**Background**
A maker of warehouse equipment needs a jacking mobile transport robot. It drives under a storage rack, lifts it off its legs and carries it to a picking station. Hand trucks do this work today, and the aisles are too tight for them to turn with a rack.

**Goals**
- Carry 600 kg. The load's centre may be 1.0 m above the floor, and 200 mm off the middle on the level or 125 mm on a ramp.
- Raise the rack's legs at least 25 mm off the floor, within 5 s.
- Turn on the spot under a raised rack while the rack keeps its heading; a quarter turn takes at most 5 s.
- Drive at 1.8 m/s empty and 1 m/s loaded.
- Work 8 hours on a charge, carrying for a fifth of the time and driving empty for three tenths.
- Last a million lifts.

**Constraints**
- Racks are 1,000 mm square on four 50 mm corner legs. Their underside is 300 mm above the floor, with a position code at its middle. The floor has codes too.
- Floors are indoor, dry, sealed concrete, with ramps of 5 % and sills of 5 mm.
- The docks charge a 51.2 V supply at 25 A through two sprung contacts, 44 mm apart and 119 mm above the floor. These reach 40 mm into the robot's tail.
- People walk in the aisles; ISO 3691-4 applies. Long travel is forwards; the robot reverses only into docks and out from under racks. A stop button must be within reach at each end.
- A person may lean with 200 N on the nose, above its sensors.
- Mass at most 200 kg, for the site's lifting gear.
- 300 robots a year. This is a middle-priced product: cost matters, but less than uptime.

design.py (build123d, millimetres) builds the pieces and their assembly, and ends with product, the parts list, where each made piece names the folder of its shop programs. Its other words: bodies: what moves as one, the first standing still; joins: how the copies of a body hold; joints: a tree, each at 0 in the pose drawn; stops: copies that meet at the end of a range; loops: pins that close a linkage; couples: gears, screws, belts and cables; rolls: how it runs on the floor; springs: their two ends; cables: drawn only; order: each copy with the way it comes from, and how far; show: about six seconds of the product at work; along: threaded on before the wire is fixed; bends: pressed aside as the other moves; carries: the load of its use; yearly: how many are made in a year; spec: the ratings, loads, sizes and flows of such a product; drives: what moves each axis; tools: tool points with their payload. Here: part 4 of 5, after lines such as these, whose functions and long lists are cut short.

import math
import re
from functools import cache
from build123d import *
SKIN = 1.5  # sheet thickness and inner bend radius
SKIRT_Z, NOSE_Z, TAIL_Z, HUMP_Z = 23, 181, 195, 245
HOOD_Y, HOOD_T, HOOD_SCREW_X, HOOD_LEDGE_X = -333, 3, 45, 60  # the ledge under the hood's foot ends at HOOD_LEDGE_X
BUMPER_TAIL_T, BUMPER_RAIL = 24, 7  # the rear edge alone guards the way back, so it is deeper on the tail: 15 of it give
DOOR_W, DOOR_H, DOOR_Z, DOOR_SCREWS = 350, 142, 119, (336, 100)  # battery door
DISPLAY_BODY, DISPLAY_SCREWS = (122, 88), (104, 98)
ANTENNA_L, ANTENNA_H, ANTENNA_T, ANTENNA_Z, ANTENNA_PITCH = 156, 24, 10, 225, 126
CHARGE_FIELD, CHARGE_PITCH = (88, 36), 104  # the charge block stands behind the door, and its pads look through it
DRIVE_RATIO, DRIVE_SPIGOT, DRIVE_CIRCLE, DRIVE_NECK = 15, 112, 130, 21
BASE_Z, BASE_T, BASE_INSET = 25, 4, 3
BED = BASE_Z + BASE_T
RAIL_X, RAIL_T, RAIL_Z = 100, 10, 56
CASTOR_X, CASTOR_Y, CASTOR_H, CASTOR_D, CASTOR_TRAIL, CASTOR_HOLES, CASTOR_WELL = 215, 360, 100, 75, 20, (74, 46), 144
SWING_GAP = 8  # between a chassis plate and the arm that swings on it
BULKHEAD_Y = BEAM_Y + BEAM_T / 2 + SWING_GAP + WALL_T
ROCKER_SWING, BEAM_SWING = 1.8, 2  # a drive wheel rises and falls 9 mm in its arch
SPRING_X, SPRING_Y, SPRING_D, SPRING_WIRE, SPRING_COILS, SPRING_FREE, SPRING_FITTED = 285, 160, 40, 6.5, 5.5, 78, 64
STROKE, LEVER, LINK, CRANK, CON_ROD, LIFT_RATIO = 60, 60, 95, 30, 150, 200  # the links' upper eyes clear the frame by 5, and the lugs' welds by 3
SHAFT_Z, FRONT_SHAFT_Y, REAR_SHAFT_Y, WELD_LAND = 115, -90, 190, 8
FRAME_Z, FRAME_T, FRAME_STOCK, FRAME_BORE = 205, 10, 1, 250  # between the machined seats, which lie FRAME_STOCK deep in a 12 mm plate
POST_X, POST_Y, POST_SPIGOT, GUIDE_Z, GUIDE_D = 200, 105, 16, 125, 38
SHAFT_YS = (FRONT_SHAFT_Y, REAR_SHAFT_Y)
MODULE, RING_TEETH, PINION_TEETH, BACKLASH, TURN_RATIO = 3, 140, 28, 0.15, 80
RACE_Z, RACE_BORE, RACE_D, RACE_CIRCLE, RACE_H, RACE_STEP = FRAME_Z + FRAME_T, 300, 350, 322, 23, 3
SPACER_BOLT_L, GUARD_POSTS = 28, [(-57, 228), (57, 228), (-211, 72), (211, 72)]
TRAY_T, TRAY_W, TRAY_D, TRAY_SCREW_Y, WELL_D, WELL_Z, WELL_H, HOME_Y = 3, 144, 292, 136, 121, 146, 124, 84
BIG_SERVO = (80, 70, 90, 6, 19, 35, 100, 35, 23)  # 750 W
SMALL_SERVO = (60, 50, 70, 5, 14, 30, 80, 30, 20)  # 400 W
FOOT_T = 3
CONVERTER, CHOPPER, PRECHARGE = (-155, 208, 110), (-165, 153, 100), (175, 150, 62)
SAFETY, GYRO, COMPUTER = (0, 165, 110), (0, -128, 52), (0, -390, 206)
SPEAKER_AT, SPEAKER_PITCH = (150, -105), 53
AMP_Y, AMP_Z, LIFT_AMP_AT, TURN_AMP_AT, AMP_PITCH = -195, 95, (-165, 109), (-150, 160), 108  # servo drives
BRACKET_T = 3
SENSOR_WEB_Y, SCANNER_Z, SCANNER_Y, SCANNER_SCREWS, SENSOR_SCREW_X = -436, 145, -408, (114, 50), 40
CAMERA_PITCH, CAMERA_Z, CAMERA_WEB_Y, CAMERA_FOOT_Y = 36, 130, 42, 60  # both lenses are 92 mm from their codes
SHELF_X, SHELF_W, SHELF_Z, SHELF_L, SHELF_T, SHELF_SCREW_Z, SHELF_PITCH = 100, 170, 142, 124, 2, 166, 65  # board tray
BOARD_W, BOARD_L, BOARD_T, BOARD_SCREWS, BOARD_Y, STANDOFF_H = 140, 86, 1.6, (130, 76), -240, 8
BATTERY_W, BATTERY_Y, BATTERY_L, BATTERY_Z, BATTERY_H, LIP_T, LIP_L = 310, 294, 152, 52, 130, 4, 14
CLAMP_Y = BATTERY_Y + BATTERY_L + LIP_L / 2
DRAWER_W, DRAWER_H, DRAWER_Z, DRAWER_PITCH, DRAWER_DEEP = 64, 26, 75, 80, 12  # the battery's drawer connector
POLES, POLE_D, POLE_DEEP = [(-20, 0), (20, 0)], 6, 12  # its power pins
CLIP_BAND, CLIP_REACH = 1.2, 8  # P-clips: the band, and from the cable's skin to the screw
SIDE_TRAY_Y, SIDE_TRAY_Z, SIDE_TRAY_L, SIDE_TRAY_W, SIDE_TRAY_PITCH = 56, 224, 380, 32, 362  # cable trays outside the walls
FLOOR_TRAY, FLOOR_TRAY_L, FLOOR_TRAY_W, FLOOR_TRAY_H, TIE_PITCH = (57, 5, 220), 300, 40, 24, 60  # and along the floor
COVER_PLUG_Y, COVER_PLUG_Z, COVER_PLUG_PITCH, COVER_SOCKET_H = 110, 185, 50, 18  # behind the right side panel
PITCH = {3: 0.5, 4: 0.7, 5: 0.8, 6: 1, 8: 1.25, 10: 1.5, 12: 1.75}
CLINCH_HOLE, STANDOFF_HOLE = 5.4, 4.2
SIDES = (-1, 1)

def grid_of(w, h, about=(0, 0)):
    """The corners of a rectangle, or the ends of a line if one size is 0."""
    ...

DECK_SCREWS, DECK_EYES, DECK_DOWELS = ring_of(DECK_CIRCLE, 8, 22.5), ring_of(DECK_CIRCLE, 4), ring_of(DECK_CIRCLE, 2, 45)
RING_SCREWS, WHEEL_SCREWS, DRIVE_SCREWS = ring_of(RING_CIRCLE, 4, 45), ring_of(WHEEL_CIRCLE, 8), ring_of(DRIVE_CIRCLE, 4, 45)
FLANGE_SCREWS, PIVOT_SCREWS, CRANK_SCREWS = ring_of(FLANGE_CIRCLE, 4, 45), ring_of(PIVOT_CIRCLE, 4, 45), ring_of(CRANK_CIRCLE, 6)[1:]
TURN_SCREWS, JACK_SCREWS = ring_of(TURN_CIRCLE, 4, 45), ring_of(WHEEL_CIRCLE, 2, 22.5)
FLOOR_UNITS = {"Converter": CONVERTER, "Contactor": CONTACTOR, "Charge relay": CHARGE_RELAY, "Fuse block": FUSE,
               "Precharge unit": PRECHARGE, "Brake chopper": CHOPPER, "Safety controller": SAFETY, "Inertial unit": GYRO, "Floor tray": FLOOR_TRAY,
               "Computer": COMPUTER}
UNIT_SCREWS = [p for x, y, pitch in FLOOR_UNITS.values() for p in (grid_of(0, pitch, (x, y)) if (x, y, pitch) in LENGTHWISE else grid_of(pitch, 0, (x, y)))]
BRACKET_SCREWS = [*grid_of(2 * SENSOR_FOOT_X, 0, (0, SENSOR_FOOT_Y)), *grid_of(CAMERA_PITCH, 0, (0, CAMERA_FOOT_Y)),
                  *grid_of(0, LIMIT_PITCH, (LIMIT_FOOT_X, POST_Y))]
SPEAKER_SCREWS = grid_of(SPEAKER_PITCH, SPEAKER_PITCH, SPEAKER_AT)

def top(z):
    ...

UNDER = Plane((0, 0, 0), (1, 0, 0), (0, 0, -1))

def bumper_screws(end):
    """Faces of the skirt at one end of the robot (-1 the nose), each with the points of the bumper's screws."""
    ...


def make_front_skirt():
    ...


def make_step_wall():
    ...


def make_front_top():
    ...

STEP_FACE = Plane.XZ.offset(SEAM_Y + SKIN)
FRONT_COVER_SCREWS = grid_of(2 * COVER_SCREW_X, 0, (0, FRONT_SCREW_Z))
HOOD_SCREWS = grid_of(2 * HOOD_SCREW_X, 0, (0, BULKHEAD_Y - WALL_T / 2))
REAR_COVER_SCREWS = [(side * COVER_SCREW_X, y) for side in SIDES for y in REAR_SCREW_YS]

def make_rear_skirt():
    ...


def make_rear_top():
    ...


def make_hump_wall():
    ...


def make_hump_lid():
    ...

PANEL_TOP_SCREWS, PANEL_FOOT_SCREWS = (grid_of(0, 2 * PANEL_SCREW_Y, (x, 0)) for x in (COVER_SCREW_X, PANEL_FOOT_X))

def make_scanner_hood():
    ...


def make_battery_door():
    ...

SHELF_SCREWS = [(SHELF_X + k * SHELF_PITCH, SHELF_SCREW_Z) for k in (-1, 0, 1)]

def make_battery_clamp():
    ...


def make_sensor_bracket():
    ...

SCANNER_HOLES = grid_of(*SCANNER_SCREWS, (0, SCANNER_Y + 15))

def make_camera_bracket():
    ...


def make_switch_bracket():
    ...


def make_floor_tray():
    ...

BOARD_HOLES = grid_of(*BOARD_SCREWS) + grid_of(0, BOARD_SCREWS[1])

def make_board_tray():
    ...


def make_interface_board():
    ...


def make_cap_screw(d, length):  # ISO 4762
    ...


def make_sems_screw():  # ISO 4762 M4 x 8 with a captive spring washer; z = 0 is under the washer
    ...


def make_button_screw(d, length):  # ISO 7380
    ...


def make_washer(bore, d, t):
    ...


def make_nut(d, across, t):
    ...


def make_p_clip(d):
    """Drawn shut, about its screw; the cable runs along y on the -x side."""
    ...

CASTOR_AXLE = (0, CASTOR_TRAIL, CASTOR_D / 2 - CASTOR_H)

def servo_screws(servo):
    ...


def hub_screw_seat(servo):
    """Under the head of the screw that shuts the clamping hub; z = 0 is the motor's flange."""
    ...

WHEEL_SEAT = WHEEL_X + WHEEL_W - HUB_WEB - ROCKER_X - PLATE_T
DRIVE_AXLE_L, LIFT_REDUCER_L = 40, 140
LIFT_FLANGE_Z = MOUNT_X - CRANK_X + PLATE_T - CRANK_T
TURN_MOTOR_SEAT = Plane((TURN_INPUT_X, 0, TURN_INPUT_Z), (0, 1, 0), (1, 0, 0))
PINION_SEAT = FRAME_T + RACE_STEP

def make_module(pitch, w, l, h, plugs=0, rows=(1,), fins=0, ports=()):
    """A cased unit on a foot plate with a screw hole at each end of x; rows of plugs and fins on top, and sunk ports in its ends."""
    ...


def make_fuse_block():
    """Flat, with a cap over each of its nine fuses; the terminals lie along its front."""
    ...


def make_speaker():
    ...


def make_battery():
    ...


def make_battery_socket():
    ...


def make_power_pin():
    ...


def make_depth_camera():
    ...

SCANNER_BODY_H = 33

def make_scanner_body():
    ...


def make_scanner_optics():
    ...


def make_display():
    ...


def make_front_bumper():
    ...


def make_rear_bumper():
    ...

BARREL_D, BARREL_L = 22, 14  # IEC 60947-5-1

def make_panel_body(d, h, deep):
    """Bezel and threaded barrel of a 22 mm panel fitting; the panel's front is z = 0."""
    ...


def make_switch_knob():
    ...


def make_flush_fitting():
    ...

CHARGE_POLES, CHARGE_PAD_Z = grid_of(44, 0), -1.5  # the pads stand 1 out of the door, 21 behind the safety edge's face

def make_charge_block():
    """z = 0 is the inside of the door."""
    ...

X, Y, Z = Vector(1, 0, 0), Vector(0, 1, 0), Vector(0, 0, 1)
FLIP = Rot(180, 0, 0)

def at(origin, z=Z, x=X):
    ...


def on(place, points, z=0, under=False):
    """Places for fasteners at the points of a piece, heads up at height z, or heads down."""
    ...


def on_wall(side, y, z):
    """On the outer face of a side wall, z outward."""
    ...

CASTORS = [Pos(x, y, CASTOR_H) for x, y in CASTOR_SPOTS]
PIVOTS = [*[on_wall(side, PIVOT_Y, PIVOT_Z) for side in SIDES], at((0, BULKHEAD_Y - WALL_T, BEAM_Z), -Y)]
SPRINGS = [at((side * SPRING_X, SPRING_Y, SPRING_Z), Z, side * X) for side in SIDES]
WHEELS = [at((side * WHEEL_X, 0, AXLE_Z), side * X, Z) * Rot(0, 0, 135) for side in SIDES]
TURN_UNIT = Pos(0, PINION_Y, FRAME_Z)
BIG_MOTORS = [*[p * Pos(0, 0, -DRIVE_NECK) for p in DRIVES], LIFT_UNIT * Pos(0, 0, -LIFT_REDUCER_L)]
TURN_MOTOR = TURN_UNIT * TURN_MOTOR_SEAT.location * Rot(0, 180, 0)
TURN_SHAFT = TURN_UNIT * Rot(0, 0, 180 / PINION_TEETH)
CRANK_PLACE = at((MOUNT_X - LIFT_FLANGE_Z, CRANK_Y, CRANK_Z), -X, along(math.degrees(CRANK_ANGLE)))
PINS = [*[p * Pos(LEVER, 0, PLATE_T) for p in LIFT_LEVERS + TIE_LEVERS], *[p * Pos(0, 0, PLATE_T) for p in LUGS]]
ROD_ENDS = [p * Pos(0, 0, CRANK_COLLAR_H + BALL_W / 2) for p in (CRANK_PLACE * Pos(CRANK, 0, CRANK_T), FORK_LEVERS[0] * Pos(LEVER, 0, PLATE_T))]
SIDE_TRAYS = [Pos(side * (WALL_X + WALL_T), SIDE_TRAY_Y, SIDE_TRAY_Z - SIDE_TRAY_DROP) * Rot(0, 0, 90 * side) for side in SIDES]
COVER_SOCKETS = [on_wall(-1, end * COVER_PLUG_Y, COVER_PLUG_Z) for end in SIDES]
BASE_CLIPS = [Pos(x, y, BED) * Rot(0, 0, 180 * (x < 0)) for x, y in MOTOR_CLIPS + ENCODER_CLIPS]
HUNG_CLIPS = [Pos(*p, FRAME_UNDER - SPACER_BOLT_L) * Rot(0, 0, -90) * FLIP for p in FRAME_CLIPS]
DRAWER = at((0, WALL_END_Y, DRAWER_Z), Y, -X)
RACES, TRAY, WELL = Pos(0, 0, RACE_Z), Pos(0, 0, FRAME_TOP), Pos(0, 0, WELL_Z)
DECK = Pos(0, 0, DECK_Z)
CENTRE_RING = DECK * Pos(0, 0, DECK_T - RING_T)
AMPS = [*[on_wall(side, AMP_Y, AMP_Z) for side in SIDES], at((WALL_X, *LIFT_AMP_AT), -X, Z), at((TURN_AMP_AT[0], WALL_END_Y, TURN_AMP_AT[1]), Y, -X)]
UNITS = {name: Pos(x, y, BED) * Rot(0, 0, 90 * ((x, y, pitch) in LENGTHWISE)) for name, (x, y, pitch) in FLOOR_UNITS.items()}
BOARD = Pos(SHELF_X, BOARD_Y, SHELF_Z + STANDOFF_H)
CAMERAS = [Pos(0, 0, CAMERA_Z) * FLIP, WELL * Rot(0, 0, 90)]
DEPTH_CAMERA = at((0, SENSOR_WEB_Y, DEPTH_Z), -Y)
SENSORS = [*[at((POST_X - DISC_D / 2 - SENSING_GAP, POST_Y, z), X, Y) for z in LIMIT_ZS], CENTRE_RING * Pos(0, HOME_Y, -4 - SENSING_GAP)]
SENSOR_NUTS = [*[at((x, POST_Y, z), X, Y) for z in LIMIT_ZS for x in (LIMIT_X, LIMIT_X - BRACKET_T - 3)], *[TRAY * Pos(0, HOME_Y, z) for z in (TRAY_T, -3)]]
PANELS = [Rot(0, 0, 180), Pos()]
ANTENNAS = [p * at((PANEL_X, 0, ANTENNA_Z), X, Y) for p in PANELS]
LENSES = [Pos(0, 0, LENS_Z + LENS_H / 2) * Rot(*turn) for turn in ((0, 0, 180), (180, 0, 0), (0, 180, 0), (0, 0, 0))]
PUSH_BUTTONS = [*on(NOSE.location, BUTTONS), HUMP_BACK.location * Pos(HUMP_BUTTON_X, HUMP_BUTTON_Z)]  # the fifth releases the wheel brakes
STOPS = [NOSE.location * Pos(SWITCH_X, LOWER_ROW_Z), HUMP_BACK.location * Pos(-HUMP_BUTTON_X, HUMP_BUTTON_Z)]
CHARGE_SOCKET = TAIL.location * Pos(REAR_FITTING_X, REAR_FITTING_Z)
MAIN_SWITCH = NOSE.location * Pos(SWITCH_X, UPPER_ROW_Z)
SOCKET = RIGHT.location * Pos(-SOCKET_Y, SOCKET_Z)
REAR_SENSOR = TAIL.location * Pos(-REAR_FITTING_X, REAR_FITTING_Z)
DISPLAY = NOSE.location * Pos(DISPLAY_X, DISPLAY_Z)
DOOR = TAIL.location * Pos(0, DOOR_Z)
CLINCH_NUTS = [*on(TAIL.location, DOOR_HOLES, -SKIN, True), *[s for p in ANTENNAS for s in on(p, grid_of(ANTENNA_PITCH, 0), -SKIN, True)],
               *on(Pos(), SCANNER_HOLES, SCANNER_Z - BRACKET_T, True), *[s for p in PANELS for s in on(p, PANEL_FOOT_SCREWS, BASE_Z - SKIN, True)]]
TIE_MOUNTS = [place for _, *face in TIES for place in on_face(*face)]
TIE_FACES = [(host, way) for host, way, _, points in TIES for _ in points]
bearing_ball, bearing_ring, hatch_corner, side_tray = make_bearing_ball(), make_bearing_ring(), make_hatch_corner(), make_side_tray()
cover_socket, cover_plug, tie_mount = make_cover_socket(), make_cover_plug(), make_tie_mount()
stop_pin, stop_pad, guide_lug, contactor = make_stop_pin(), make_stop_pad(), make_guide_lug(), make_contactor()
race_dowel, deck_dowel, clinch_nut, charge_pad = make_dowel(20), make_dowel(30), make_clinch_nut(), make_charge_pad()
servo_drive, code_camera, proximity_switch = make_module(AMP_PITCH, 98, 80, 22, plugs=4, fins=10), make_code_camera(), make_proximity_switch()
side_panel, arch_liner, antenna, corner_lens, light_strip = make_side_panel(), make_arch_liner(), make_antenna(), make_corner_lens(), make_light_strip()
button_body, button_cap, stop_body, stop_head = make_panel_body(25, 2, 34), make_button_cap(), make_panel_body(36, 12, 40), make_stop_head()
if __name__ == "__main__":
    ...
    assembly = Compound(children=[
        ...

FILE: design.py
        *[s * make_cap_screw(4, 14) for s in on(DECK, RING_SCREWS, 0, True)],  # Ring screw
        CENTRE_RING * Pos(0, HOME_Y) * FLIP * make_cap_screw(4, 6),  # Home target-1

        UNITS["Converter"] * make_module(CONVERTER[2], 98, 60, 26, plugs=2, fins=10),  # Converter-1
        UNITS["Contactor"] * contactor,  # Contactor-1
        UNITS["Charge relay"] * contactor,  # Charge relay-1
        UNITS["Fuse block"] * make_fuse_block(),  # Fuse block-1
        UNITS["Precharge unit"] * make_module(PRECHARGE[2], 50, 26, 20, plugs=2),  # Precharge unit-1
        UNITS["Brake chopper"] * make_module(CHOPPER[2], 88, 34, 22, fins=10),  # Brake chopper-1
        UNITS["Floor tray"] * make_floor_tray(),  # Floor tray-1
        *[p * side_tray for p in SIDE_TRAYS],  # Side tray
        *[on_wall(side, *p) * Pos(0, 0, SKIN) * make_sems_screw() for side in SIDES for p in grid_of(SIDE_TRAY_PITCH, 0, (SIDE_TRAY_Y, SIDE_TRAY_Z))],  # Side tray screw
        *[p * cover_socket for p in COVER_SOCKETS],  # Cover socket
        *[p * Pos(0, 0, COVER_SOCKET_H) * cover_plug for p in COVER_SOCKETS],  # Cover plug
        *[p * tie_mount for p in TIE_MOUNTS],  # Tie mount
        UNITS["Safety controller"] * make_module(SAFETY[2], 98, 60, 38, plugs=4, rows=SIDES),  # Safety controller-1
        UNITS["Inertial unit"] * make_module(GYRO[2], 40, 36, 16, plugs=1),  # Inertial unit-1
        UNITS["Computer"] * make_module(COMPUTER[2], 192, 76, 44, fins=20, ports=[(y, z) for y in (-22, -2, 18) for z in (16, 31)]),  # Computer-1
        Pos(*SPEAKER_AT, BED) * make_speaker(),  # Speaker-1
        *[Pos(*p, BED + (SKIN if p[0] == FLOOR_TRAY[0] else FOOT_T)) * make_sems_screw() for p in UNIT_SCREWS + SPEAKER_SCREWS],  # Unit screw
        *[p * servo_drive for p in AMPS],  # Servo drive
        *[s * make_cap_screw(4, 10) for p in AMPS for s in on(p, grid_of(AMP_PITCH, 0), FOOT_T)],  # Servo drive screw
        make_sensor_bracket(),  # Sensor bracket-1
        make_camera_bracket(),  # Camera bracket-1
        make_switch_bracket(),  # Switch bracket-1
        *[s * make_sems_screw() for s in on(Pos(), BRACKET_SCREWS, BED + BRACKET_T)],  # Bracket screw
        *[p * make_p_clip(10) for p in BASE_CLIPS[:2]],  # Motor cable clip
        HUNG_CLIPS[0] * make_p_clip(8),  # Turn cable clip-1
        *[p * make_p_clip(5) for p in (*BASE_CLIPS[2:], HUNG_CLIPS[1])],  # Encoder cable clip
        *[p * Pos(0, 0, 2 * CLIP_BAND) * make_sems_screw() for p in BASE_CLIPS + HUNG_CLIPS],  # Clip screw
        *[p * code_camera for p in CAMERAS],  # Code camera
        DEPTH_CAMERA * make_depth_camera(),  # Depth camera-1
        *[s * make_cap_screw(4, 8) for p, w in zip([*CAMERAS, DEPTH_CAMERA], (CAMERA_PITCH, CAMERA_PITCH, 2 * SENSOR_SCREW_X)) for s in on(p, grid_of(w, 0), -BRACKET_T, True)],  # Camera screw
        *[p * proximity_switch for p in SENSORS],  # Proximity switch
        *[p * make_nut(8, 13, 3) for p in SENSOR_NUTS],  # Switch nut
        Pos(0, SCANNER_Y, SCANNER_Z) * make_scanner_body(),  # Scanner body-1
        Pos(0, SCANNER_Y, SCANNER_Z + SCANNER_BODY_H) * make_scanner_optics(),  # Scanner optics-1
        *[s * make_cap_screw(4, 8) for s in on(Pos(), SCANNER_HOLES, SCANNER_Z + FOOT_T)],  # Scanner screw
        make_board_tray(),  # Board tray-1
        *[at((x, BULKHEAD_Y + SHELF_T, z), Y) * make_cap_screw(5, 10) for x, z in SHELF_SCREWS],  # Board tray screw
        *[s * make_washer(3, STANDOFF_HOLE, STANDOFF_H) for s in on(BOARD, BOARD_HOLES, -STANDOFF_H)],  # Standoff
        BOARD * make_interface_board(),  # Interface board-1
        *[s * make_cap_screw(3, 6) for s in on(BOARD, BOARD_HOLES, BOARD_T)],  # Board screw
        DRAWER * make_battery_socket(),  # Battery socket-1
        DRAWER * Pos(*POLES[0]) * make_power_pin(),  # Plus pin-1
        DRAWER * Pos(*POLES[1]) * make_power_pin(),  # Minus pin-1
        *[s * make_cap_screw(4, 10) for p, pitch in ((DRAWER, DRAWER_PITCH), *[(p, COVER_PLUG_PITCH) for p in COVER_SOCKETS]) for s in on(p, grid_of(pitch, 0), FOOT_T)],  # Socket screw
        Pos(0, BATTERY_Y, BATTERY_Z) * make_battery(),  # Battery-1
        Pos(0, CLAMP_Y, RAIL_Z + LIP_T) * make_battery_clamp(),  # Battery clamp-1
        *[Pos(side * RAIL_X, CLAMP_Y, RAIL_Z + LIP_T + BASE_T) * make_cap_screw(5, 16) for side in SIDES],  # Clamp screw

        make_front_skirt(),  # Front skirt-1
        make_front_top(),  # Front top-1
        make_step_wall(),  # Step wall-1
        *[p * hatch_corner for p in (Pos(0, 0, HUMP_Z) * Rot(0, 180, 0), Pos(0, 0, HUMP_Z - SKIN))],  # Hatch corner
        make_scanner_hood(),  # Scanner hood-1
        make_rear_skirt(),  # Rear skirt-1
        make_rear_top(),  # Rear top-1
        make_hump_wall(),  # Hump wall-1
        make_hump_lid(),  # Hump lid-1
        *[p * side_panel for p in PANELS],  # Side panel
        *[p * arch_liner for p in PANELS],  # Arch liner
        *[s * make_button_screw(4, 10) for s in on(STEP_FACE.location, FRONT_COVER_SCREWS) + on(Pos(), HOOD_SCREWS, NOSE_Z + HOOD_T) + on(Pos(), REAR_COVER_SCREWS, HUMP_Z)],  # Cover screw
        *[s * make_button_screw(4, 8) for p in PANELS for s in on(p, PANEL_TOP_SCREWS, HUMP_Z) + on(p, PANEL_FOOT_SCREWS, BED)],  # Panel screw
        DOOR * make_battery_door(),  # Battery door-1
        *[s * make_button_screw(4, 6) for s in on(DOOR, grid_of(*DOOR_SCREWS), SKIN)],  # Door screw
        *[s * clinch_nut for s in CLINCH_NUTS],  # Clinch nut
        DOOR * make_charge_block(),  # Charge block-1
        DOOR * Pos(*CHARGE_POLES[0], CHARGE_PAD_Z) * charge_pad,  # Minus pad-1
        DOOR * Pos(*CHARGE_POLES[1], CHARGE_PAD_Z) * charge_pad,  # Plus pad-1
        *[s * make_button_screw(4, 6) for s in on(DOOR, grid_of(CHARGE_PITCH, 0), SKIN)],  # Charge screw
        *[p * antenna for p in ANTENNAS],  # Antenna
        *[s * make_button_screw(4, 10) for p in ANTENNAS for s in on(p, grid_of(ANTENNA_PITCH, 0), ANTENNA_T - 4)],  # Antenna screw
        *[p * corner_lens for p in LENSES],  # Corner lens
        *[p * light_strip for p in LENSES],  # Light strip
        make_front_bumper(),  # Front bumper-1
        make_rear_bumper(),  # Rear bumper-1
        *[s * make_button_screw(4, 6) for end in SIDES for plane, points in bumper_screws(end) for s in on(plane.location, points, -SKIN, True)],  # Bumper screw
        DISPLAY * make_display(),  # Display-1
        *[s * make_button_screw(3, 5) for s in on(DISPLAY, grid_of(*DISPLAY_SCREWS), -SKIN, True)],  # Display screw
        *[p * button_body for p in PUSH_BUTTONS],  # Button body
        *[p * button_cap for p in PUSH_BUTTONS],  # Button cap
        *[p * stop_body for p in STOPS],  # Stop body
        *[p * stop_head for p in STOPS],  # Stop head
        MAIN_SWITCH * make_panel_body(34, 6, 40),  # Switch body-1
        MAIN_SWITCH * make_switch_knob(),  # Switch knob-1
        SOCKET * make_flush_fitting(),  # Service socket-1
        REAR_SENSOR * make_flush_fitting(),  # Rear sensor-1
        CHARGE_SOCKET * make_flush_fitting(),  # Charge socket-1
        *[p * Pos(0, 0, -SKIN - 4) * make_nut(BARREL_D, 25, 4) for p in (*PUSH_BUTTONS, *STOPS, MAIN_SWITCH, SOCKET, REAR_SENSOR, CHARGE_SOCKET)],  # Panel nut
    ])


# ==== The product
def made(material, finish, *names):
    return {name: {"folder": name.lower().replace(" ", "_"), "material": material, "finish": finish} for name in names}


def bought(name, material, finish, grams, threads=None):
    return {"bought": name, "material": material, "finish": finish, "grams": grams, **({"threads": threads} if threads else {})}


def threads(plane, points, d, depth, male=False, pitch=None):
    """Threads from the points of a plane, against its normal."""
    return [{"male": male, "d": d, "pitch": pitch or PITCH[d], "from": tuple(plane.from_local_coords((*p, 0))),
             "to": tuple(plane.from_local_coords((*p, -depth)))} for p in points]


def of(name, *numbers):
    return [f"{name}-{n}" for n in numbers]


def run(name, first, last):
    return of(name, *range(first, last + 1))


def spot(place, z=0):
    return tuple((place * Pos(0, 0, z)).position)


YELLOW, FRAME_GREY, BLACK, ZINC, STEEL = "#fbb832 paint", "#3a3d42 paint", "#141414 paint", "zinc steel", "bright steel"
S355, DC01, ALLOY, CASE_STEEL = "structural steel S355", "steel DC01", "aluminium 6061-T6", "case-hardening steel 16MnCr5"
TOUGH_STEEL, SHEET_ALLOY = "alloy steel 42CrMo4", "aluminium 5052-H32"
CENTRE = [(0, 0)]
BARREL = threads(Plane.XY, CENTRE, BARREL_D, BARREL_L, True, 1)
SERVO_750 = "servo motor 48 V 750 W, 2.39 N m at 3000 rpm, 80 flange, with 24 V brake and 17-bit safety encoder"
SERVO_400 = "servo motor 48 V 400 W, 1.27 N m at 3000 rpm, 60 flange, with 24 V brake and 17-bit safety encoder"
WHEEL_REDUCER = "planetary wheel hub reducer 15:1, 100 N m, 5 kN radial, sealed"
LIFT_REDUCER = "planetary reducer 200:1, flange output, 330 N m, peak 500 N m, 14 kN radial"
TURN_REDUCER = "right-angle planetary reducer 80:1, 110 N m, 240 N m in an emergency stop"
SLEWING_RING = "four-point slewing ring bearing 300 x 426 x 26, outside teeth m3 z140, sealed"
CASTOR = "twin-wheel swivel castor, two polyurethane wheels 75 x 30, height 100, plate 94 x 66, holes 74 x 46, 400 kg rolling, 800 kg at rest"
SCANNER = "safety laser scanner 275 degrees, switched fields, 24 V 4 W"
STOP = "one-piece emergency stop button 22 mm, 34 mm head, twist release, 2 NC"
SWITCH = "one-piece rotary selector switch 22 mm, long handle, 2 positions, 2 NO 10 A"
BUTTON = "panel push button 22 mm, momentary, lit green 24 V"
CHARGE = "charging contact plate, 2 poles, 60 V 30 A, with brass inserts and a keyed plug"
CONNECTOR = "floating drawer connector, 2 poles 125 A and 6 signal pins, 1.5 mm of float"
COVER_CONNECTOR = "keyed latching connector, 36 poles 5 A, 2 poles 20 A and a screened insert"
ROD_BEARING = "spherical plain bearing GE 20, 20 x 35 x 16, PTFE lined, 31 kN"
EDGE = "pressure-sensitive safety edge 24 x 12 on a tapped rail, 8.2 kohm"
REAR_EDGE = "pressure-sensitive safety edge 24 x 24 on a tapped rail, 12 deep at its ends, switches after 3 mm and gives 15, 8.2 kohm"
COMPOSITE = "mild steel strip with sintered bronze and PTFE lining"
SCREWS = {  # all screws of the wheels, suspension, lift and turntable are set with medium threadlocker
    "ISO10642": {"Pivot screw": "M8x16", "Pin screw": "M5x12", "Crank screw": "M8x35", "Turn reducer screw": "M6x20"},
    "ISO4762": {
        "Castor screw": "M8x16", "Hub screw": "M4x14", "Servo screw": "M6x20", "Wheel screw": "M5x16", "Lift reducer screw": "M8x30", "Crank pin screw": "M8x16",
        "Post screw": "M8x20", "Disc screw": "M6x16", "Race screw": "M8x20", "Turn motor screw": "M5x20", "Pinion screw": "M6x16", "Tray screw": "M4x10",
        "Ring screw": "M4x14", "Home target": "M4x6", "Servo drive screw": "M4x10", "Socket screw": "M4x10", "Camera screw": "M4x8",
        "Scanner screw": "M4x8", "Board tray screw": "M5x10", "Board screw": "M3x6", "Clamp screw": "M5x16", "Spring screw": "M10x120"},
    "ISO4032": {"Lift reducer nut": "M8"},
    "ISO7380": {"Drive screw": "M8x25", "Cover screw": "M4x10", "Guard screw": "M4x8", "Panel screw": "M4x8", "Door screw": "M4x6", "Charge screw": "M4x6",
                "Antenna screw": "M4x10", "Bumper screw": "M4x6", "Display screw": "M3x5"},
}
PIECES = {
    **made(S355, FRAME_GREY, "Base plate", "Side wall", "Front bulkhead", "Rear bulkhead", "Lift mount", "Cross rib", "Stop pin", "Shaft cradle",
           "Guide sleeve", "Guide lug", "Battery rail", "Rocker", "Beam", "Pivot boss", "Castor pad", "Lifting frame", "Frame lug",
           "Lift stay", "Spring seat", "Spring anchor", "Beam stop", "Hood ledge"),
    **made(S355, ZINC, "Rock shaft", "Lever", "Lift link", "Tie rod", "Connecting rod", "Trigger disc", "Battery clamp", "Spring tube", "Spring cap"),
    **made("spring steel", "blackened spring steel", "Rocker spring"),
    **made(TOUGH_STEEL, ZINC, "Crank"),
    **made(CASE_STEEL, STEEL, "Pivot pin", "Stub pin", "Link pin", "Fork pin", "Guide post", "Pinion"),
    **made(SHEET_ALLOY, YELLOW, "Front skirt", "Front top", "Step wall", "Hatch corner", "Rear skirt", "Rear top", "Hump wall",
           "Hump lid", "Side panel", "Arch liner", "Battery door"),
    **made(S355, YELLOW, "Scanner hood"),
    **made(DC01, BLACK, "Sensor bracket"),
    **made(SHEET_ALLOY, BLACK, "Camera tray", "Camera well", "Well floor"),
    **made(SHEET_ALLOY, FRAME_GREY, "Lift guard", "Guard lid"),
    **made(SHEET_ALLOY, "aluminium", "Side tray", "Floor tray", "Board tray", "Camera bracket", "Switch bracket"),
    **made(ALLOY, "#38383a paint", "Deck"),
    **made("rubber NBR", "#48484a rubber", "Deck pad", "Stop pad"),
    **made(ALLOY, "aluminium", "Deck spacer"),
    **made(ALLOY, "#f4f4f6 paint", "Centre ring"),
    **made(ALLOY, "#e2e4f0 paint", "Wheel hub"),
    **made("rubber", "#f6d78e rubber", "Tyre"),
    **made("acrylic", "#2cf0a0 plastic", "Corner lens"),
    **made("FR4", "green", "Interface board"),
    **{name: {"bought": f"{standard} {size}"} for standard, kinds in SCREWS.items() for name, size in kinds.items()},
    "Deck screw": {"bought": "ISO10642 M8x45", "finish": "blackened steel"},
    **{name: bought("socket screw M4 x 8 with captive spring washer 9 x 1", "zinc steel", ZINC, 2, threads(Plane.XY, CENTRE, 4, 7, True))
       for name in ("Unit screw", "Bracket screw", "Clip screw", "Side tray screw")},
    "Hex spacer": bought("brass spacer bolt M4, 28 long, stud 8, hexagon 7", "brass", "brass", 11,
                         threads(Plane.XY, CENTRE, 4, 8, True) + threads(top(SPACER_BOLT_L), CENTRE, 4, 8)),
    **{f"{name} cable clip": bought(f"nylon loop clamp for a {d} mm cable, band 10 x 1.2, M4 hole", "pa6", "black plastic", 0.8)
       for name, d in (("Motor", 10), ("Turn", 8), ("Encoder", 5))},
    "Race dowel": {"bought": "ISO2338 8x20"},
    "Deck dowel": {"bought": "ISO2338 8x30"},
    "Clinch nut": {"bought": "CLINCH M4"},
    "Standoff": {"bought": "STANDOFF M3x8"},
    "Tie mount": bought("self-adhesive cable tie mount 19 x 19", "pa6", "white plastic", 0.8),
    **{name: bought("large washer ISO7093 M8, 24 x 2", "zinc steel", ZINC, 6) for name in ("Post washer", "Crank pin washer")},
    "Pinion washer": bought("shaft end washer 6.6 x 32 x 2", "zinc steel", ZINC, 12),
    "Pinion key": bought("parallel key DIN6885 B 6 x 6 x 22, steel C45", "steel C45", STEEL, 6.2),
    "Pivot bush": bought("flanged composite bush 30 x 34 x 26, flange 42", COMPOSITE, "tin-plated steel", 46),
    **{name: bought("flanged composite bush 20 x 23 x 15, flange 30", COMPOSITE, "tin-plated steel", 15) for name in ("Shaft bush", "Link bush")},
    "Guide bush": bought("wrapped composite bush 25 x 28 x 25", COMPOSITE, "tin-plated steel", 23),
    "Rod bearing ring": bought(ROD_BEARING, "bearing steel", STEEL, 33),
    "Rod bearing ball": bought(ROD_BEARING, "bearing steel", STEEL, 33),
    "Fork shim": bought("shim ring 20 x 28 x 1, steel, DIN 988", "steel", STEEL, 2.4),  # chosen like the next
    "Pivot shim": bought("shim ring 30 x 42 x 1, steel, DIN 988", "steel", STEEL, 5.3),  # chosen from 0.5 to 1.5 for an end play of 0.1
    "Pivot circlip": bought("shaft circlip DIN 471 30 x 1.5, groove 28.6 x 1.6", "spring steel", "blackened spring steel", 3.3) | {"flexible": True},
    "Link circlip": bought("shaft circlip DIN 471 20 x 1.2, groove 19 x 1.3", "spring steel", "blackened spring steel", 1.3) | {"flexible": True},
    "Bearing circlip": bought("inverted bore circlip 35 x 1.5, groove 37 x 1.6", "spring steel", "blackened spring steel", 3.3) | {"flexible": True},
    "Beam block": bought("polyurethane spring block 50 x 15 x 18, 95 Shore A", "polyurethane rubber", "#c8641e rubber", 16),
    "Buffer": bought("polyurethane bump sleeve for a 16 mm pin, 26 x 15, 90 Shore A", "polyurethane", "#c8641e plastic", 6),
    "Grommet": bought("snap-in rubber grommet with tapered lip, for a 20 mm hole, bore 15, 3 mm panel", "rubber", "black rubber", 2.2) | {"flexible": True},
    "Castor plate": bought(CASTOR, "zinc steel", ZINC, 420),
    "Castor fork": bought(CASTOR, "zinc steel", ZINC, 380),
    "Castor wheels": bought(CASTOR, "polyurethane on aluminium", "#c8641e plastic", 500),
    "Servo stator": bought(SERVO_750, "aluminium", BLACK, 1800),
    "Servo rotor": bought(SERVO_750, "steel", STEEL, 750),
    "Servo brake": bought(SERVO_750, "steel", "#55585c paint", 600),
    "Servo encoder": bought(SERVO_750, "pa6", "#b02020 plastic", 100),
    "Turn stator": bought(SERVO_400, "aluminium", BLACK, 900),
    "Turn rotor": bought(SERVO_400, "steel", STEEL, 350),
    "Turn brake": bought(SERVO_400, "steel", "#55585c paint", 380),
    "Turn encoder": bought(SERVO_400, "pa6", "#b02020 plastic", 70),
    "Wheel reducer case": bought(WHEEL_REDUCER, "steel", STEEL, 2000,
                                 threads(top(10), DRIVE_SCREWS, 8, 10) + threads(UNDER.offset(DRIVE_NECK), servo_screws(BIG_SERVO), 6, 13)),
    "Wheel reducer input": bought(WHEEL_REDUCER, "steel", STEEL, 260, threads(hub_screw_seat(BIG_SERVO).offset(-4.5), CENTRE, 4, 10)),
    "Wheel reducer output": bought(WHEEL_REDUCER, "steel", "#d2d2e0 paint", 1900, threads(top(WHEEL_SEAT), WHEEL_SCREWS, 5, 12)),
    "Lift reducer case": bought(LIFT_REDUCER, "steel", "aluminium", 6000, threads(UNDER.offset(LIFT_REDUCER_L), servo_screws(BIG_SERVO), 6, 13)),
    "Lift reducer input": bought(LIFT_REDUCER, "steel", STEEL, 300, threads(hub_screw_seat(BIG_SERVO).offset(-4.5), CENTRE, 4, 10)),
    "Lift reducer output": bought(LIFT_REDUCER, "steel", STEEL, 1500, threads(top(LIFT_FLANGE_Z), CRANK_SCREWS, 8, 18)),
    "Turn reducer case": bought(TURN_REDUCER, "steel", "aluminium", 2400,
                                threads(Plane.XY, TURN_SCREWS, 6, 12) + threads(TURN_MOTOR_SEAT, servo_screws(SMALL_SERVO), 5, 13)),
    "Turn reducer input": bought(TURN_REDUCER, "steel", STEEL, 180, threads(hub_screw_seat(SMALL_SERVO).offset(-4.5), CENTRE, 4, 10)),
    "Turn reducer output": bought(TURN_REDUCER, "steel", STEEL, 560, threads(top(PINION_SEAT + RACE_H - 0.5), CENTRE, 6, 16)),
    "Inner race": bought(SLEWING_RING, "bearing steel", STEEL, 4000),
    "Outer race": bought(SLEWING_RING, "bearing steel", STEEL, 7400, threads(top(RACE_STEP + RACE_H), DECK_SCREWS, 8, 20)),
    "Battery": bought("lithium iron phosphate battery pack 51.2 V 24 Ah, 50 A, 120 A for 10 s, with protection board and thermistor", "steel", "#24508c paint", 12000),
    "Battery socket": bought(CONNECTOR, "pa6", "black plastic", 60),
    **{name: bought(CONNECTOR, "copper", "copper", 15) for name in ("Plus pin", "Minus pin")},
    "Fuse block": bought("fuse distribution block 80 V with minus bar; first feed with fuses of 80 A, 30 A, 15 A and 10 A, "
                         "second feed with three slow fuses of 25 A and two of 15 A", "pa6", "black plastic", 320),
    "Precharge unit": bought("precharge unit 60 V: relay with 24 V coil, and resistor 22 ohm", "aluminium", "aluminium", 60),
    "Brake chopper": bought("brake chopper 48 V with resistor 4 ohm, 900 W for 3 s, opens at 60 V", "aluminium", "aluminium", 160),
    "Cover socket": bought(COVER_CONNECTOR, "pa6", "black plastic", 18),
    "Cover plug": bought(COVER_CONNECTOR, "pa6", "grey plastic", 20),
    **{name: bought("DC contactor 100 A, coil 24 V, with mirror contact", "pa6", "black plastic", 190) for name in ("Contactor", "Charge relay")},
    "Converter": bought("DC converter 48 V to 24 V 8 A", "aluminium", "aluminium", 300),
    "Servo drive": bought("servo drive 48 V 20 A, peak 60 A, CANopen, with safe stop 1, safe torque off, encoder and brake outputs", "aluminium", "#2a2a2e paint", 300),
    "Safety controller": bought("safety controller, two channels, with speed monitor for two encoders, 24 V 5 W", "pa6", "#e8c020 plastic", 300),
    "Computer": bought("fanless navigation computer 24 V 25 W, with radio and CAN", "aluminium", "#60646a paint", 1200),
    "Inertial unit": bought("inertial sensor, six axes, 24 V 1 W, CAN", "aluminium", "#c03020 paint", 50),
    "Speaker": bought("voice loudspeaker, 8 ohm, 5 W", "zinc steel", ZINC, 140),
    "Code camera": bought("code reading camera with ring light, 24 V 4 W", "aluminium", BLACK, 130, threads(UNDER, grid_of(CAMERA_PITCH, 0), 4, 8)),
    "Depth camera": bought("depth camera, USB 5 V 3 W", "aluminium", "#3c88f4 plastic", 110, threads(UNDER, grid_of(2 * SENSOR_SCREW_X, 0), 4, 8)),
    "Scanner body": bought(SCANNER, "aluminium", "#e6cc14 paint", 560),
    "Scanner optics": bought(SCANNER, "PC", "#101012 plastic", 110),
    "Proximity switch": bought("inductive proximity switch M8 x 1, 3 mm, PNP 24 V", "stainless steel 304",
                               "stainless steel", 15, threads(top(-0.4), CENTRE, 8, 46.6, True, 1)),
    "Switch nut": bought("sensor nut M8 x 1", "nickel brass", "nickel", 2, threads(top(3), CENTRE, 8, 3, pitch=1)),
    "Display": bought("touch display 5.6 inch, 24 V 5 W, with brass inserts", "ABS", "#36363a plastic", 350, threads(UNDER, grid_of(*DISPLAY_SCREWS), 3, 4.2)),
    "Antenna": bought("flat radio antenna 2.4 and 5 GHz", "ABS", "#3c94f8 plastic", 45),
    "Light strip": bought("self-adhesive LED light strip, green, 24 V 2 W", "silicone", "white plastic", 9),
    **{name: bought(edge, "rubber on aluminium", "#303032 rubber", grams,
                    [t for plane, points in bumper_screws(end) for t in threads(plane.offset(BUMPER_RAIL), points, 4, BUMPER_RAIL)])
                    for name, edge, grams, end in (("Front bumper", EDGE, 380, -1), ("Rear bumper", REAR_EDGE, 500, 1))},
    "Button body": bought(BUTTON, "stainless steel 304", "stainless steel", 29, BARREL),
    "Button cap": bought(BUTTON, "PC", "#a8fcc4 plastic", 3),
    "Stop body": bought(STOP, "zinc alloy", "#c8d2e0 paint", 50, BARREL),
    "Stop head": bought(STOP, "pa6", "#f00a0a plastic", 9),
    "Switch body": bought(SWITCH, "zinc alloy", "#9aa6b6 paint", 45, BARREL),
    "Switch knob": bought(SWITCH, "pa6", "#2c3036 plastic", 14),
    "Service socket": bought("panel USB socket 22 mm, with cap", "pa6", "black plastic", 18, BARREL),
    "Charge socket": bought("panel charging socket 22 mm, keyed, 60 V 15 A, with cap", "pa6", "black plastic", 22, BARREL),
    "Rear sensor": bought("infrared distance sensor M22, 24 V 1 W", "pa6", "black plastic", 25, BARREL),
    "Panel nut": bought("panel nut M22 x 1", "nickel brass", "nickel", 5, threads(top(4), CENTRE, BARREL_D, 4, pitch=1)),
    "Charge block": bought(CHARGE, "pa6", "black plastic", 60, threads(Plane.XY, grid_of(CHARGE_PITCH, 0), 4, 6)),
    **{name: bought(CHARGE, "copper", "copper", 25) for name in ("Minus pad", "Plus pad")},
}


def share(name, k, each):
    """The k-th set of so many copies."""
    return run(name, (k - 1) * each + 1, k * each)


def servo(k):
    return [f"Servo stator-{k}", f"Servo brake-{k}", f"Servo encoder-{k}"]


def castor(k):
    return [f"Castor plate-{k}", f"Castor fork-{k}", f"Castor wheels-{k}"]


def castor_seat(k):
    return [f"Castor pad-{k}", f"Castor plate-{k}", *share("Castor screw", k, 4)]


def pinned(*numbers):
    return of("Link pin", *numbers) + of("Link circlip", *numbers)


HANDS = [(1, "right", -X), (2, "left", X)]
FOUR = (1, 2, 3, 4)
TURN_SERVO = ["Turn stator-1", "Turn brake-1", "Turn encoder-1"]
BODIES = {
    "chassis": ["Base plate-1"],
    "beam": ["Beam-1", "Pivot boss-3", *share("Pivot bush", 3, 2), *castor_seat(3), *castor_seat(4)],
    **{f"{hand} rocker": [f"Rocker-{k}", f"Pivot boss-{k}", *share("Pivot bush", k, 2), *castor_seat(k), f"Spring seat-{k}", f"Wheel reducer case-{k}",
                          *share("Drive screw", k, 4), *servo(k), *share("Servo screw", k, 4)] for k, hand, _ in HANDS},
    **{f"{hand} wheel": [f"Wheel reducer output-{k}", f"Wheel hub-{k}", f"Tyre-{k}", *share("Wheel screw", k, 8)] for k, hand, _ in HANDS},
    **{f"{hand} rotor": [f"Servo rotor-{k}", f"Wheel reducer input-{k}", f"Hub screw-{k}"] for k, hand, _ in HANDS},
    **{f"castor {k}": [f"Castor fork-{k}"] for k in FOUR},
    **{f"castor wheels {k}": [f"Castor wheels-{k}"] for k in FOUR},
    "lift rotor": ["Servo rotor-3", "Lift reducer input-1", "Hub screw-3"],
    "crank": ["Lift reducer output-1", "Crank-1", *run("Crank screw", 1, 5), "Rod bearing ball-1", "Crank pin washer-1", "Crank pin screw-1"],
    "connecting rod": ["Connecting rod-1", *of("Rod bearing ring", 1, 2), *of("Bearing circlip", 1, 2)],
    "front shaft": ["Rock shaft-1", *of("Shaft bush", 1, 2), *of("Lever", 1, 2, 5, 7, 8), *pinned(1, 2, 5),
                    "Fork pin-1", "Fork shim-1", "Link circlip-11", "Rod bearing ball-2"],
    "rear shaft": ["Rock shaft-2", *of("Shaft bush", 3, 4), *of("Lever", 3, 4, 6), *pinned(3, 4, 6)],
    "tie rod": ["Tie rod-1", *of("Link bush", 5, 6)],
    **{f"link {k}": [f"Lift link-{k}", *of("Link bush", k, k + 6)] for k in FOUR},
    "frame": [
        "Lifting frame-1", *of("Frame lug", *FOUR), "Lift guard-1", "Guard lid-1", *run("Hex spacer", 1, 6), *of("Guard screw", *FOUR),
        "Turn cable clip-1", "Encoder cable clip-3", *of("Clip screw", 5, 6), *pinned(7, 8, 9, 10),
        *[f"{name}-{k}" for name in ("Guide post", "Post washer", "Post screw", "Trigger disc", "Disc screw", "Race dowel", "Tray screw") for k in (1, 2)],
        "Inner race-1", *run("Race screw", 1, 8), "Turn reducer case-1", *of("Turn reducer screw", *FOUR), *TURN_SERVO, *of("Turn motor screw", *FOUR),
        "Camera tray-1", "Camera well-1", "Well floor-1", "Grommet-1", "Code camera-2", *of("Camera screw", 3, 4), "Proximity switch-3", *of("Switch nut", 5, 6)],
    "turn rotor": ["Turn rotor-1", "Turn reducer input-1", "Hub screw-4"],
    "pinion": ["Turn reducer output-1", "Pinion key-1", "Pinion-1", "Pinion washer-1", "Pinion screw-1"],
    "deck": ["Outer race-1", *of("Deck dowel", 1, 2), "Deck spacer-1", "Deck-1", "Deck pad-1", *run("Deck screw", 1, 8),
             "Centre ring-1", *of("Ring screw", *FOUR), "Home target-1"],
    "front stop": ["Stop head-1"],
    "rear stop": ["Stop head-2"],
    "switch": ["Switch knob-1"],
}


def joined(how, host, *guests):
    return [[guest, host, how] for guest in guests]


JOINS = [  # plates are MAG welded; the covers are TIG welded and ground flush
    *joined("weld", "Base plate-1", *of("Side wall", 1, 2), "Front bulkhead-1", "Rear bulkhead-1", "Lift mount-1", *of("Battery rail", 1, 2)),
    *joined("weld", "Front bulkhead-1", *of("Side wall", 1, 2), "Lift mount-1", *of("Beam stop", 1, 2), "Hood ledge-1"),
    *joined("weld", "Cross rib-1", "Base plate-1", *of("Side wall", 1, 2), "Lift mount-1"),
    *joined("weld", "Lift stay-1", "Lift mount-1", "Side wall-1"),
    *joined("weld", "Rear bulkhead-1", *of("Side wall", 1, 2), *of("Battery rail", 1, 2)),
    *joined("weld", "Beam-1", *of("Castor pad", 3, 4), "Pivot boss-3"),
    *joined("weld", "Rock shaft-1", *of("Lever", 1, 2, 5, 7, 8)),
    *joined("weld", "Rock shaft-2", *of("Lever", 3, 4, 6)),
    *joined("weld", "Lifting frame-1", *of("Frame lug", *FOUR)),
    *joined("weld", "Guard lid-1", "Lift guard-1"),
    *joined("weld", "Camera well-1", "Camera tray-1", "Well floor-1"),
    *joined("weld", "Front top-1", "Front skirt-1", "Step wall-1"),
    *joined("weld", "Step wall-1", *of("Hatch corner", 1, 2)),
    *joined("weld", "Rear skirt-1", "Rear top-1", "Hump wall-1", "Hump lid-1"),
    *joined("weld", "Hump wall-1", "Rear top-1", "Hump lid-1"),

    *[join for k in (1, 2) for join in (
        [f"Castor pad-{k}", f"Rocker-{k}", "weld"], [f"Arch liner-{k}", f"Side panel-{k}", "weld"],
        [f"Tyre-{k}", f"Wheel hub-{k}", "overmould"], [f"Wheel reducer input-{k}", f"Servo rotor-{k}", "clamp"],
        [f"Pivot boss-{k}", f"Rocker-{k}", "weld"], [f"Race dowel-{k}", "Lifting frame-1", "press"],
        [f"Spring seat-{k}", f"Rocker-{k}", "weld"], [f"Spring anchor-{k}", "Base plate-1", "weld"],
        [f"Buffer-{k}", f"Stop pin-{k}", "glue"], [f"Beam block-{k}", f"Beam stop-{k}", "glue"],
        *joined("weld", f"Side wall-{k}", f"Stop pin-{k}", f"Spring anchor-{k}", f"Beam stop-{k}", *share("Shaft cradle", k, 2), *share("Guide lug", k, 2)),
        *joined("weld", f"Guide sleeve-{k}", *share("Guide lug", k, 2)), *joined("glue", f"Guide sleeve-{k}", *share("Stop pad", k, 2)),
        *joined("press", f"Rock shaft-{k}", *share("Shaft bush", k, 2)), *joined("press", f"Guide sleeve-{k}", *share("Guide bush", k, 2)),
        *joined("press", f"Side panel-{k}", *share("Clinch nut", k + 2, 2), *share("Clinch nut", k + 6, 2)))],
    ["Lift reducer input-1", "Servo rotor-3", "clamp"], ["Turn reducer input-1", "Turn rotor-1", "clamp"],
    *[join for k in (1, 2, 3) for join in joined("press", f"Pivot boss-{k}", *share("Pivot bush", k, 2))],
    *[[f"Link pin-{k}", f"Lever-{k}", "press"] for k in range(1, 7)],
    *[join for k in FOUR for join in (
        [f"Link pin-{k + 6}", f"Frame lug-{k}", "press"], *joined("press", f"Lift link-{k}", *of("Link bush", k, k + 6)),
        [f"Clinch nut-{k}", "Rear skirt-1", "press"],
        [f"Corner lens-{k}", "Front skirt-1" if k < 3 else "Rear skirt-1", "glue"], [f"Light strip-{k}", f"Corner lens-{k}", "glue"])],  # by acrylic foam tape
    *joined("press", "Sensor bracket-1", *run("Clinch nut", 9, 12)),
    *joined("press", "Tie rod-1", *of("Link bush", 5, 6)),
    *joined("press", "Connecting rod-1", *of("Rod bearing ring", 1, 2)),
    *joined("press", "Board tray-1", *run("Standoff", 1, 6)),
    ["Deck pad-1", "Deck-1", "glue"], ["Grommet-1", "Well floor-1", "snap"],
    *[[f"Tie mount-{k}", host, "glue"] for k, (host, _) in enumerate(TIE_FACES, 1)],
]


def joint(name, on, place, axis, moves=None, kind="hinge", **more):
    return {"name": name, "type": kind, "on": on, "moves": moves or name, "at": spot(place), "axis": tuple(axis), **more}


STOP_TRAVEL = 4
# The crank could turn all round; the controller swings it through 160 degrees between the two lift switches
JOINTS = [
    *[j for k, hand, out in HANDS for j in (
        joint(f"{hand} rocker", "chassis", PIVOTS[k - 1] * Pos(0, 0, SWING_GAP), X, range=[-ROCKER_SWING, ROCKER_SWING], holds_by="load"),
        joint(f"{hand} wheel", f"{hand} rocker", WHEELS[k - 1], X),
        joint(f"{hand} rotor", f"{hand} rocker", BIG_MOTORS[k - 1], X))],
    joint("beam", "chassis", PIVOTS[2] * Pos(0, 0, SWING_GAP), Y, range=[-BEAM_SWING, BEAM_SWING], holds_by="load"),
    *[j for k, carrier in zip(FOUR, ("right rocker", "left rocker", "beam", "beam")) for j in (
        joint(f"castor {k}", carrier, CASTORS[k - 1] * Pos(0, 0, -15), Z),
        joint(f"castor wheels {k}", f"castor {k}", CASTORS[k - 1] * Pos(CASTOR_AXLE), X))],
    joint("lift", "chassis", Pos(0, POST_Y, FRAME_Z), Z, "frame", "slide", range=[0, STROKE]),
    joint("crank", "chassis", CRANK_PLACE, X),
    joint("lift rotor", "chassis", BIG_MOTORS[2], X),
    joint("connecting rod", "crank", ROD_ENDS[0], X),
    *[joint(name, "chassis", Pos(0, y, SHAFT_Z), X) for name, y in zip(("front shaft", "rear shaft"), SHAFT_YS)],
    joint("tie rod", "front shaft", PINS[4], X),
    *[joint(f"link {k}", "front shaft" if k < 3 else "rear shaft", PINS[k - 1], X) for k in FOUR],
    joint("turntable", "frame", RACES, Z, "deck"),
    joint("pinion", "frame", TURN_UNIT, Z),
    joint("turn rotor", "frame", TURN_MOTOR, X),
    *[joint(name, "chassis", STOPS[k - 1], way, kind="slide", range=[0, STOP_TRAVEL], holds_by=[f"Stop head-{k}", f"Stop body-{k}"])
      for k, name, way in ((1, "front stop", Y), (2, "rear stop", -Y))],
    joint("switch", "chassis", MAIN_SWITCH, Y, range=[0, 90], holds_by=["Switch knob-1", "Switch body-1"]),
]
LOOPS = [{"between": pair, "at": spot(pin), "axis": tuple(X)} for pair, pin in [
    (["connecting rod", "front shaft"], ROD_ENDS[1]), (["tie rod", "rear shaft"], PINS[5]), *[([f"link {k}", "frame"], PINS[k + 5]) for k in FOUR]]]
END_STOPS = [
    {"joint": "lift", "at": 0, "between": ["Lifting frame-1", "Stop pad-2"]},
    {"joint": "lift", "at": STROKE, "between": ["Trigger disc-1", "Stop pad-1"]},
    *[{"joint": f"{hand} rocker", "at": side * ROCKER_SWING, "between": [f"Rocker-{k}", f"Buffer-{k}"]} for k, hand, _ in HANDS for side in SIDES],
    *[{"joint": "beam", "at": -side * BEAM_SWING, "between": ["Beam-1", f"Beam stop-{k}"]} for k, side in enumerate(SIDES, 1)],
]
COIL_SPRINGS = [{"copy": f"Rocker spring-{k}", "from": [f"{hand} rocker", spot(SPRINGS[k - 1])], "to": ["chassis", spot(SPRINGS[k - 1], SPRING_FITTED)]}
                for k, hand, _ in HANDS]
COUPLES = [
    *[{"follows": f"{hand} rotor", "drive": f"{hand} wheel", "ratio": -DRIVE_RATIO, "between": [f"Wheel reducer input-{k}", f"Wheel reducer output-{k}"],
       "unit": True} for k, hand, _ in HANDS],
    {"follows": "lift rotor", "drive": "crank", "ratio": LIFT_RATIO, "between": ["Lift reducer input-1", "Lift reducer output-1"], "unit": True},
    {"follows": "pinion", "drive": "turntable", "ratio": -RING_TEETH / PINION_TEETH, "between": ["Pinion-1", "Outer race-1"]},
    {"follows": "turn rotor", "drive": "pinion", "ratio": TURN_RATIO, "between": ["Turn reducer input-1", "Turn reducer output-1"], "unit": True},
]
# Wheels: 2.39 N m x 15 x 0.92; a 5 % slope with 600 kg asks 27 N m, and 0.5 m/s2 on it 47.
# Turntable: the drive gives the pinion 40 N m, and 67 at the peak, x 5 x 0.9; 600 kg ask 100. The reducer bears the brake's 102 N m too.
# Lift: 600 kg, deck and frame weigh 6440 N and ask 240 N m with friction; the reducer's 330 N m give 8800 N, and the drive is limited to 420 N m.
#   The brake holds 640 N m at the crank.
DRIVEN = [
    *[{"joint": f"{hand} wheel", "by": [f"Servo stator-{k}", f"Servo rotor-{k}"], "rated": 33, "peak": 95, "speed": 1146, "brake": True}
      for k, hand, _ in HANDS],
    {"joint": "lift", "by": ["Servo stator-3", "Servo rotor-3"], "rated": 8800, "peak": 11000, "speed": 20, "brake": True},
    {"joint": "turntable", "by": ["Turn stator-1", "Turn rotor-1"], "rated": 180, "peak": 300, "speed": 45, "brake": True},
]


# ---- Order of assembly
def put(copies, way=Z, travel=300):
    return {"put": [copies] if isinstance(copies, str) else copies, "from": tuple(way), "travel": travel}


def led(copies, *moves):
    """Comes in by several straight moves, listed from its place outward."""
    return {"put": [copies] if isinstance(copies, str) else copies, "path": [tuple(move) for move in moves]}


def group(name, first, *steps):
    return {"group": name, "steps": [{"put": [first] if isinstance(first, str) else first}, *steps]}


def screwed(copies, way=Z, travel=40):
    return put(copies, way, travel)


def rod_group(name, copy, bushes, out):
    return group(name, copy, put(of("Link bush", *bushes), -out, 30))


def shaft_group(k, levers):
    """A rock shaft; its levers are slid on from the middle outward and welded in a jig, and pins and bushes follow the plating."""
    return group(f"shaft {k}", f"Rock shaft-{k}", *[put(f"Lever-{n}", out) for n, out in levers],
                 *[put(f"Link pin-{n}", -out, 40) for n, out in levers if n < 7], *[put(f"Shaft bush-{2 * k + n - 2}", out, 30) for n, _, out in HANDS])


def boss_steps(k, out):
    return [put(f"Pivot boss-{k}", out, 30), put(f"Pivot bush-{2 * k - 1}", -out, 30), put(f"Pivot bush-{2 * k}", out, 30)]


def castor_steps(k):
    """For the two screws over the wheels, the fork is swung half round."""
    screws = share("Castor screw", k, 4)
    return [put(castor(k), -Z, 120), screwed(screws[::2], -Z),
            {**screwed(screws[1::2], -Z), "aside": {f"Castor wheels-{k}": tuple(-2 * CASTOR_TRAIL * Y)}}]


def tie_steps(*hosts):
    """Sticks the tie mounts of these pieces on."""
    return [put(f"Tie mount-{k}", way, 8) for k, (host, way) in enumerate(TIE_FACES, 1) if host in hosts]


def panel_fitting(copies, nut, out):
    return [put(copies, out, 60), screwed(f"Panel nut-{nut}", -out)]


def corner_light(k, out):
    return [group(f"light {k}", f"Corner lens-{k}", put(f"Light strip-{k}", -out, 30)), put(f"@light {k}", out, 40)]


def bumper_steps(copy, first, out):
    return [put(copy, out, 350), screwed(run("Bumper screw", first, first + 1), -out),
            screwed(f"Bumper screw-{first + 2}", -X), screwed(f"Bumper screw-{first + 3}", X)]


KEY_WAY = Plane(TURN_SHAFT).x_dir
CHASSIS_STEPS = [
    {"put": ["Base plate-1"]}, put(of("Side wall", 1, 2)), put(["Front bulkhead-1", "Rear bulkhead-1"]), put(["Lift mount-1", *of("Battery rail", 1, 2)]),
    put(["Cross rib-1", "Lift stay-1"]), put([*of("Beam stop", 1, 2), "Hood ledge-1"], -Y, 40),
    *[step for k, _, out in HANDS for step in (
        put([f"Stop pin-{k}", f"Spring anchor-{k}"], out, 80),
        put(share("Shaft cradle", k, 2) + share("Guide lug", k, 2), -out, 40), put(f"Guide sleeve-{k}", -out, 40),
        led(f"Guide bush-{2 * k - 1}", -30 * Z, -60 * Y, 200 * Z), put(f"Guide bush-{2 * k}", Z, 40),
        led(f"Stop pad-{2 * k - 1}", -10 * Z, -60 * Y, 200 * Z), put(f"Stop pad-{2 * k}", Z, 20))],
    *tie_steps("Base plate-1", "Side wall-1", "Side wall-2", "Rear bulkhead-1"),
    put([*[f"{name}-1" for name in FLOOR_UNITS if name != "Computer"], "Speaker-1"]), screwed(run("Unit screw", 1, 18) + run("Unit screw", 21, 24)),
    put(of("Motor cable clip", 1, 2) + of("Encoder cable clip", 1, 2)), screwed(of("Clip screw", *FOUR)),
    group("lower camera", "Camera bracket-1", put("Code camera-1", -Z, 60), screwed(of("Camera screw", 1, 2))),
    group("lift switches", "Switch bracket-1", put(of("Proximity switch", 1, 2), -X, 60),
          screwed(of("Switch nut", 1, 3), X, 25), screwed(of("Switch nut", 2, 4), -X)),
    put("@lower camera"), put("@lift switches"), screwed(run("Bracket screw", 3, 6)),
]
LIFT_STEPS = [
    group("lift drive", ["Lift reducer case-1", "Lift reducer input-1", "Lift reducer output-1"], put([*servo(3), "Servo rotor-3"], X, 60),
          screwed(share("Servo screw", 3, 4), X), screwed("Hub screw-3", Plane(BIG_MOTORS[2]).y_dir, 80),
          put("Crank-1", -X, 30), screwed(run("Crank screw", 1, 5), -X)),
    led("@lift drive", 56 * X, 250 * Z), put(of("Lift reducer screw", *FOUR), X, 320),
    led(of("Lift reducer nut", 1, 3), -55 * X, 250 * Z), led(of("Lift reducer nut", 2, 4), -55 * X, -85 * Y, 250 * Z),
    group("connecting rod", "Connecting rod-1", *[put([f"Rod bearing ring-{k}", f"Rod bearing ball-{k}"], -X, 30) for k in (1, 2)],
          put(of("Bearing circlip", 1, 2), -X, 10)),
    led("@connecting rod", -20 * X, 64 * Y, 250 * Z), put("Crank pin washer-1", -X, 80), screwed("Crank pin screw-1", -X, 80),
    group("board", "Board tray-1", put(run("Standoff", 1, 6), -Z, 20), put("Interface board-1", Z, 40), screwed(run("Board screw", 1, 6))),
    put("Servo drive-3", Z), screwed(of("Servo drive screw", 5, 6), -X, 250), put("@board"), screwed(of("Board tray screw", 1, 2, 3), Y),
    group("lift", "Lifting frame-1", put(of("Frame lug", *FOUR), -Z, 30),
          *[put(of("Link pin", k + 6, k + 8), -out, 40) for k, _, out in HANDS],
          screwed(of("Hex spacer", 5, 6), -Z), put(["Turn cable clip-1", "Encoder cable clip-3"], -Z, 15), screwed(of("Clip screw", 5, 6), -Z, 150),
          shaft_group(1, [(5, -X), (1, -X), (7, -X), (8, -X), (2, X)]), shaft_group(2, [(6, -X), (3, -X), (4, X)]),
          put("@shaft 1", -Z, 100), put("@shaft 2", -Z, 100),
          *[step for k, out in zip(FOUR, (-X, X, -X, X)) for step in (rod_group(f"link {k}", f"Lift link-{k}", (k, k + 6), out),
              led(f"@link {k}", 22 * out, -120 * Y if k == 1 else -200 * Z), put(of("Link circlip", k, k + 6), out, 10))],
          rod_group("tie rod", "Tie rod-1", (5, 6), -X), led("@tie rod", -22 * X, -100 * Z), put(of("Link circlip", 5, 6), -X, 10),
          put(of("Guide post", 1, 2), -Z, 30), put(of("Post washer", 1, 2), Z, 20), screwed(of("Post screw", 1, 2)),
          group("turn drive", ["Turn reducer case-1", "Turn reducer input-1", "Turn reducer output-1"], put([*TURN_SERVO, "Turn rotor-1"], X, 60),
                screwed(of("Turn motor screw", *FOUR), X), screwed("Hub screw-4", Plane(TURN_MOTOR).y_dir, 60),
                put("Pinion key-1", KEY_WAY, 20)),
          put("@turn drive", -Z, 60), screwed(of("Turn reducer screw", *FOUR))),
    put("@lift"),  # the posts lead it in; the frame lands on its pads, and the shafts in their cradles
    *[step for k, _, out in HANDS for step in (put(of("Stub pin", k, k + 2), out, 40), screwed(share("Pin screw", k, 4) + share("Pin screw", k + 2, 4), out))],
    led("Fork pin-1", 60 * X, 60 * Y, -220 * X), put("Fork shim-1", -X, 10), put("Link circlip-11", -X, 10),
    *[led(f"Trigger disc-{k}", -POST_Y * Y, 150 * out) for k, _, out in HANDS], screwed(of("Disc screw", 1, 2), -Z, 80),
]
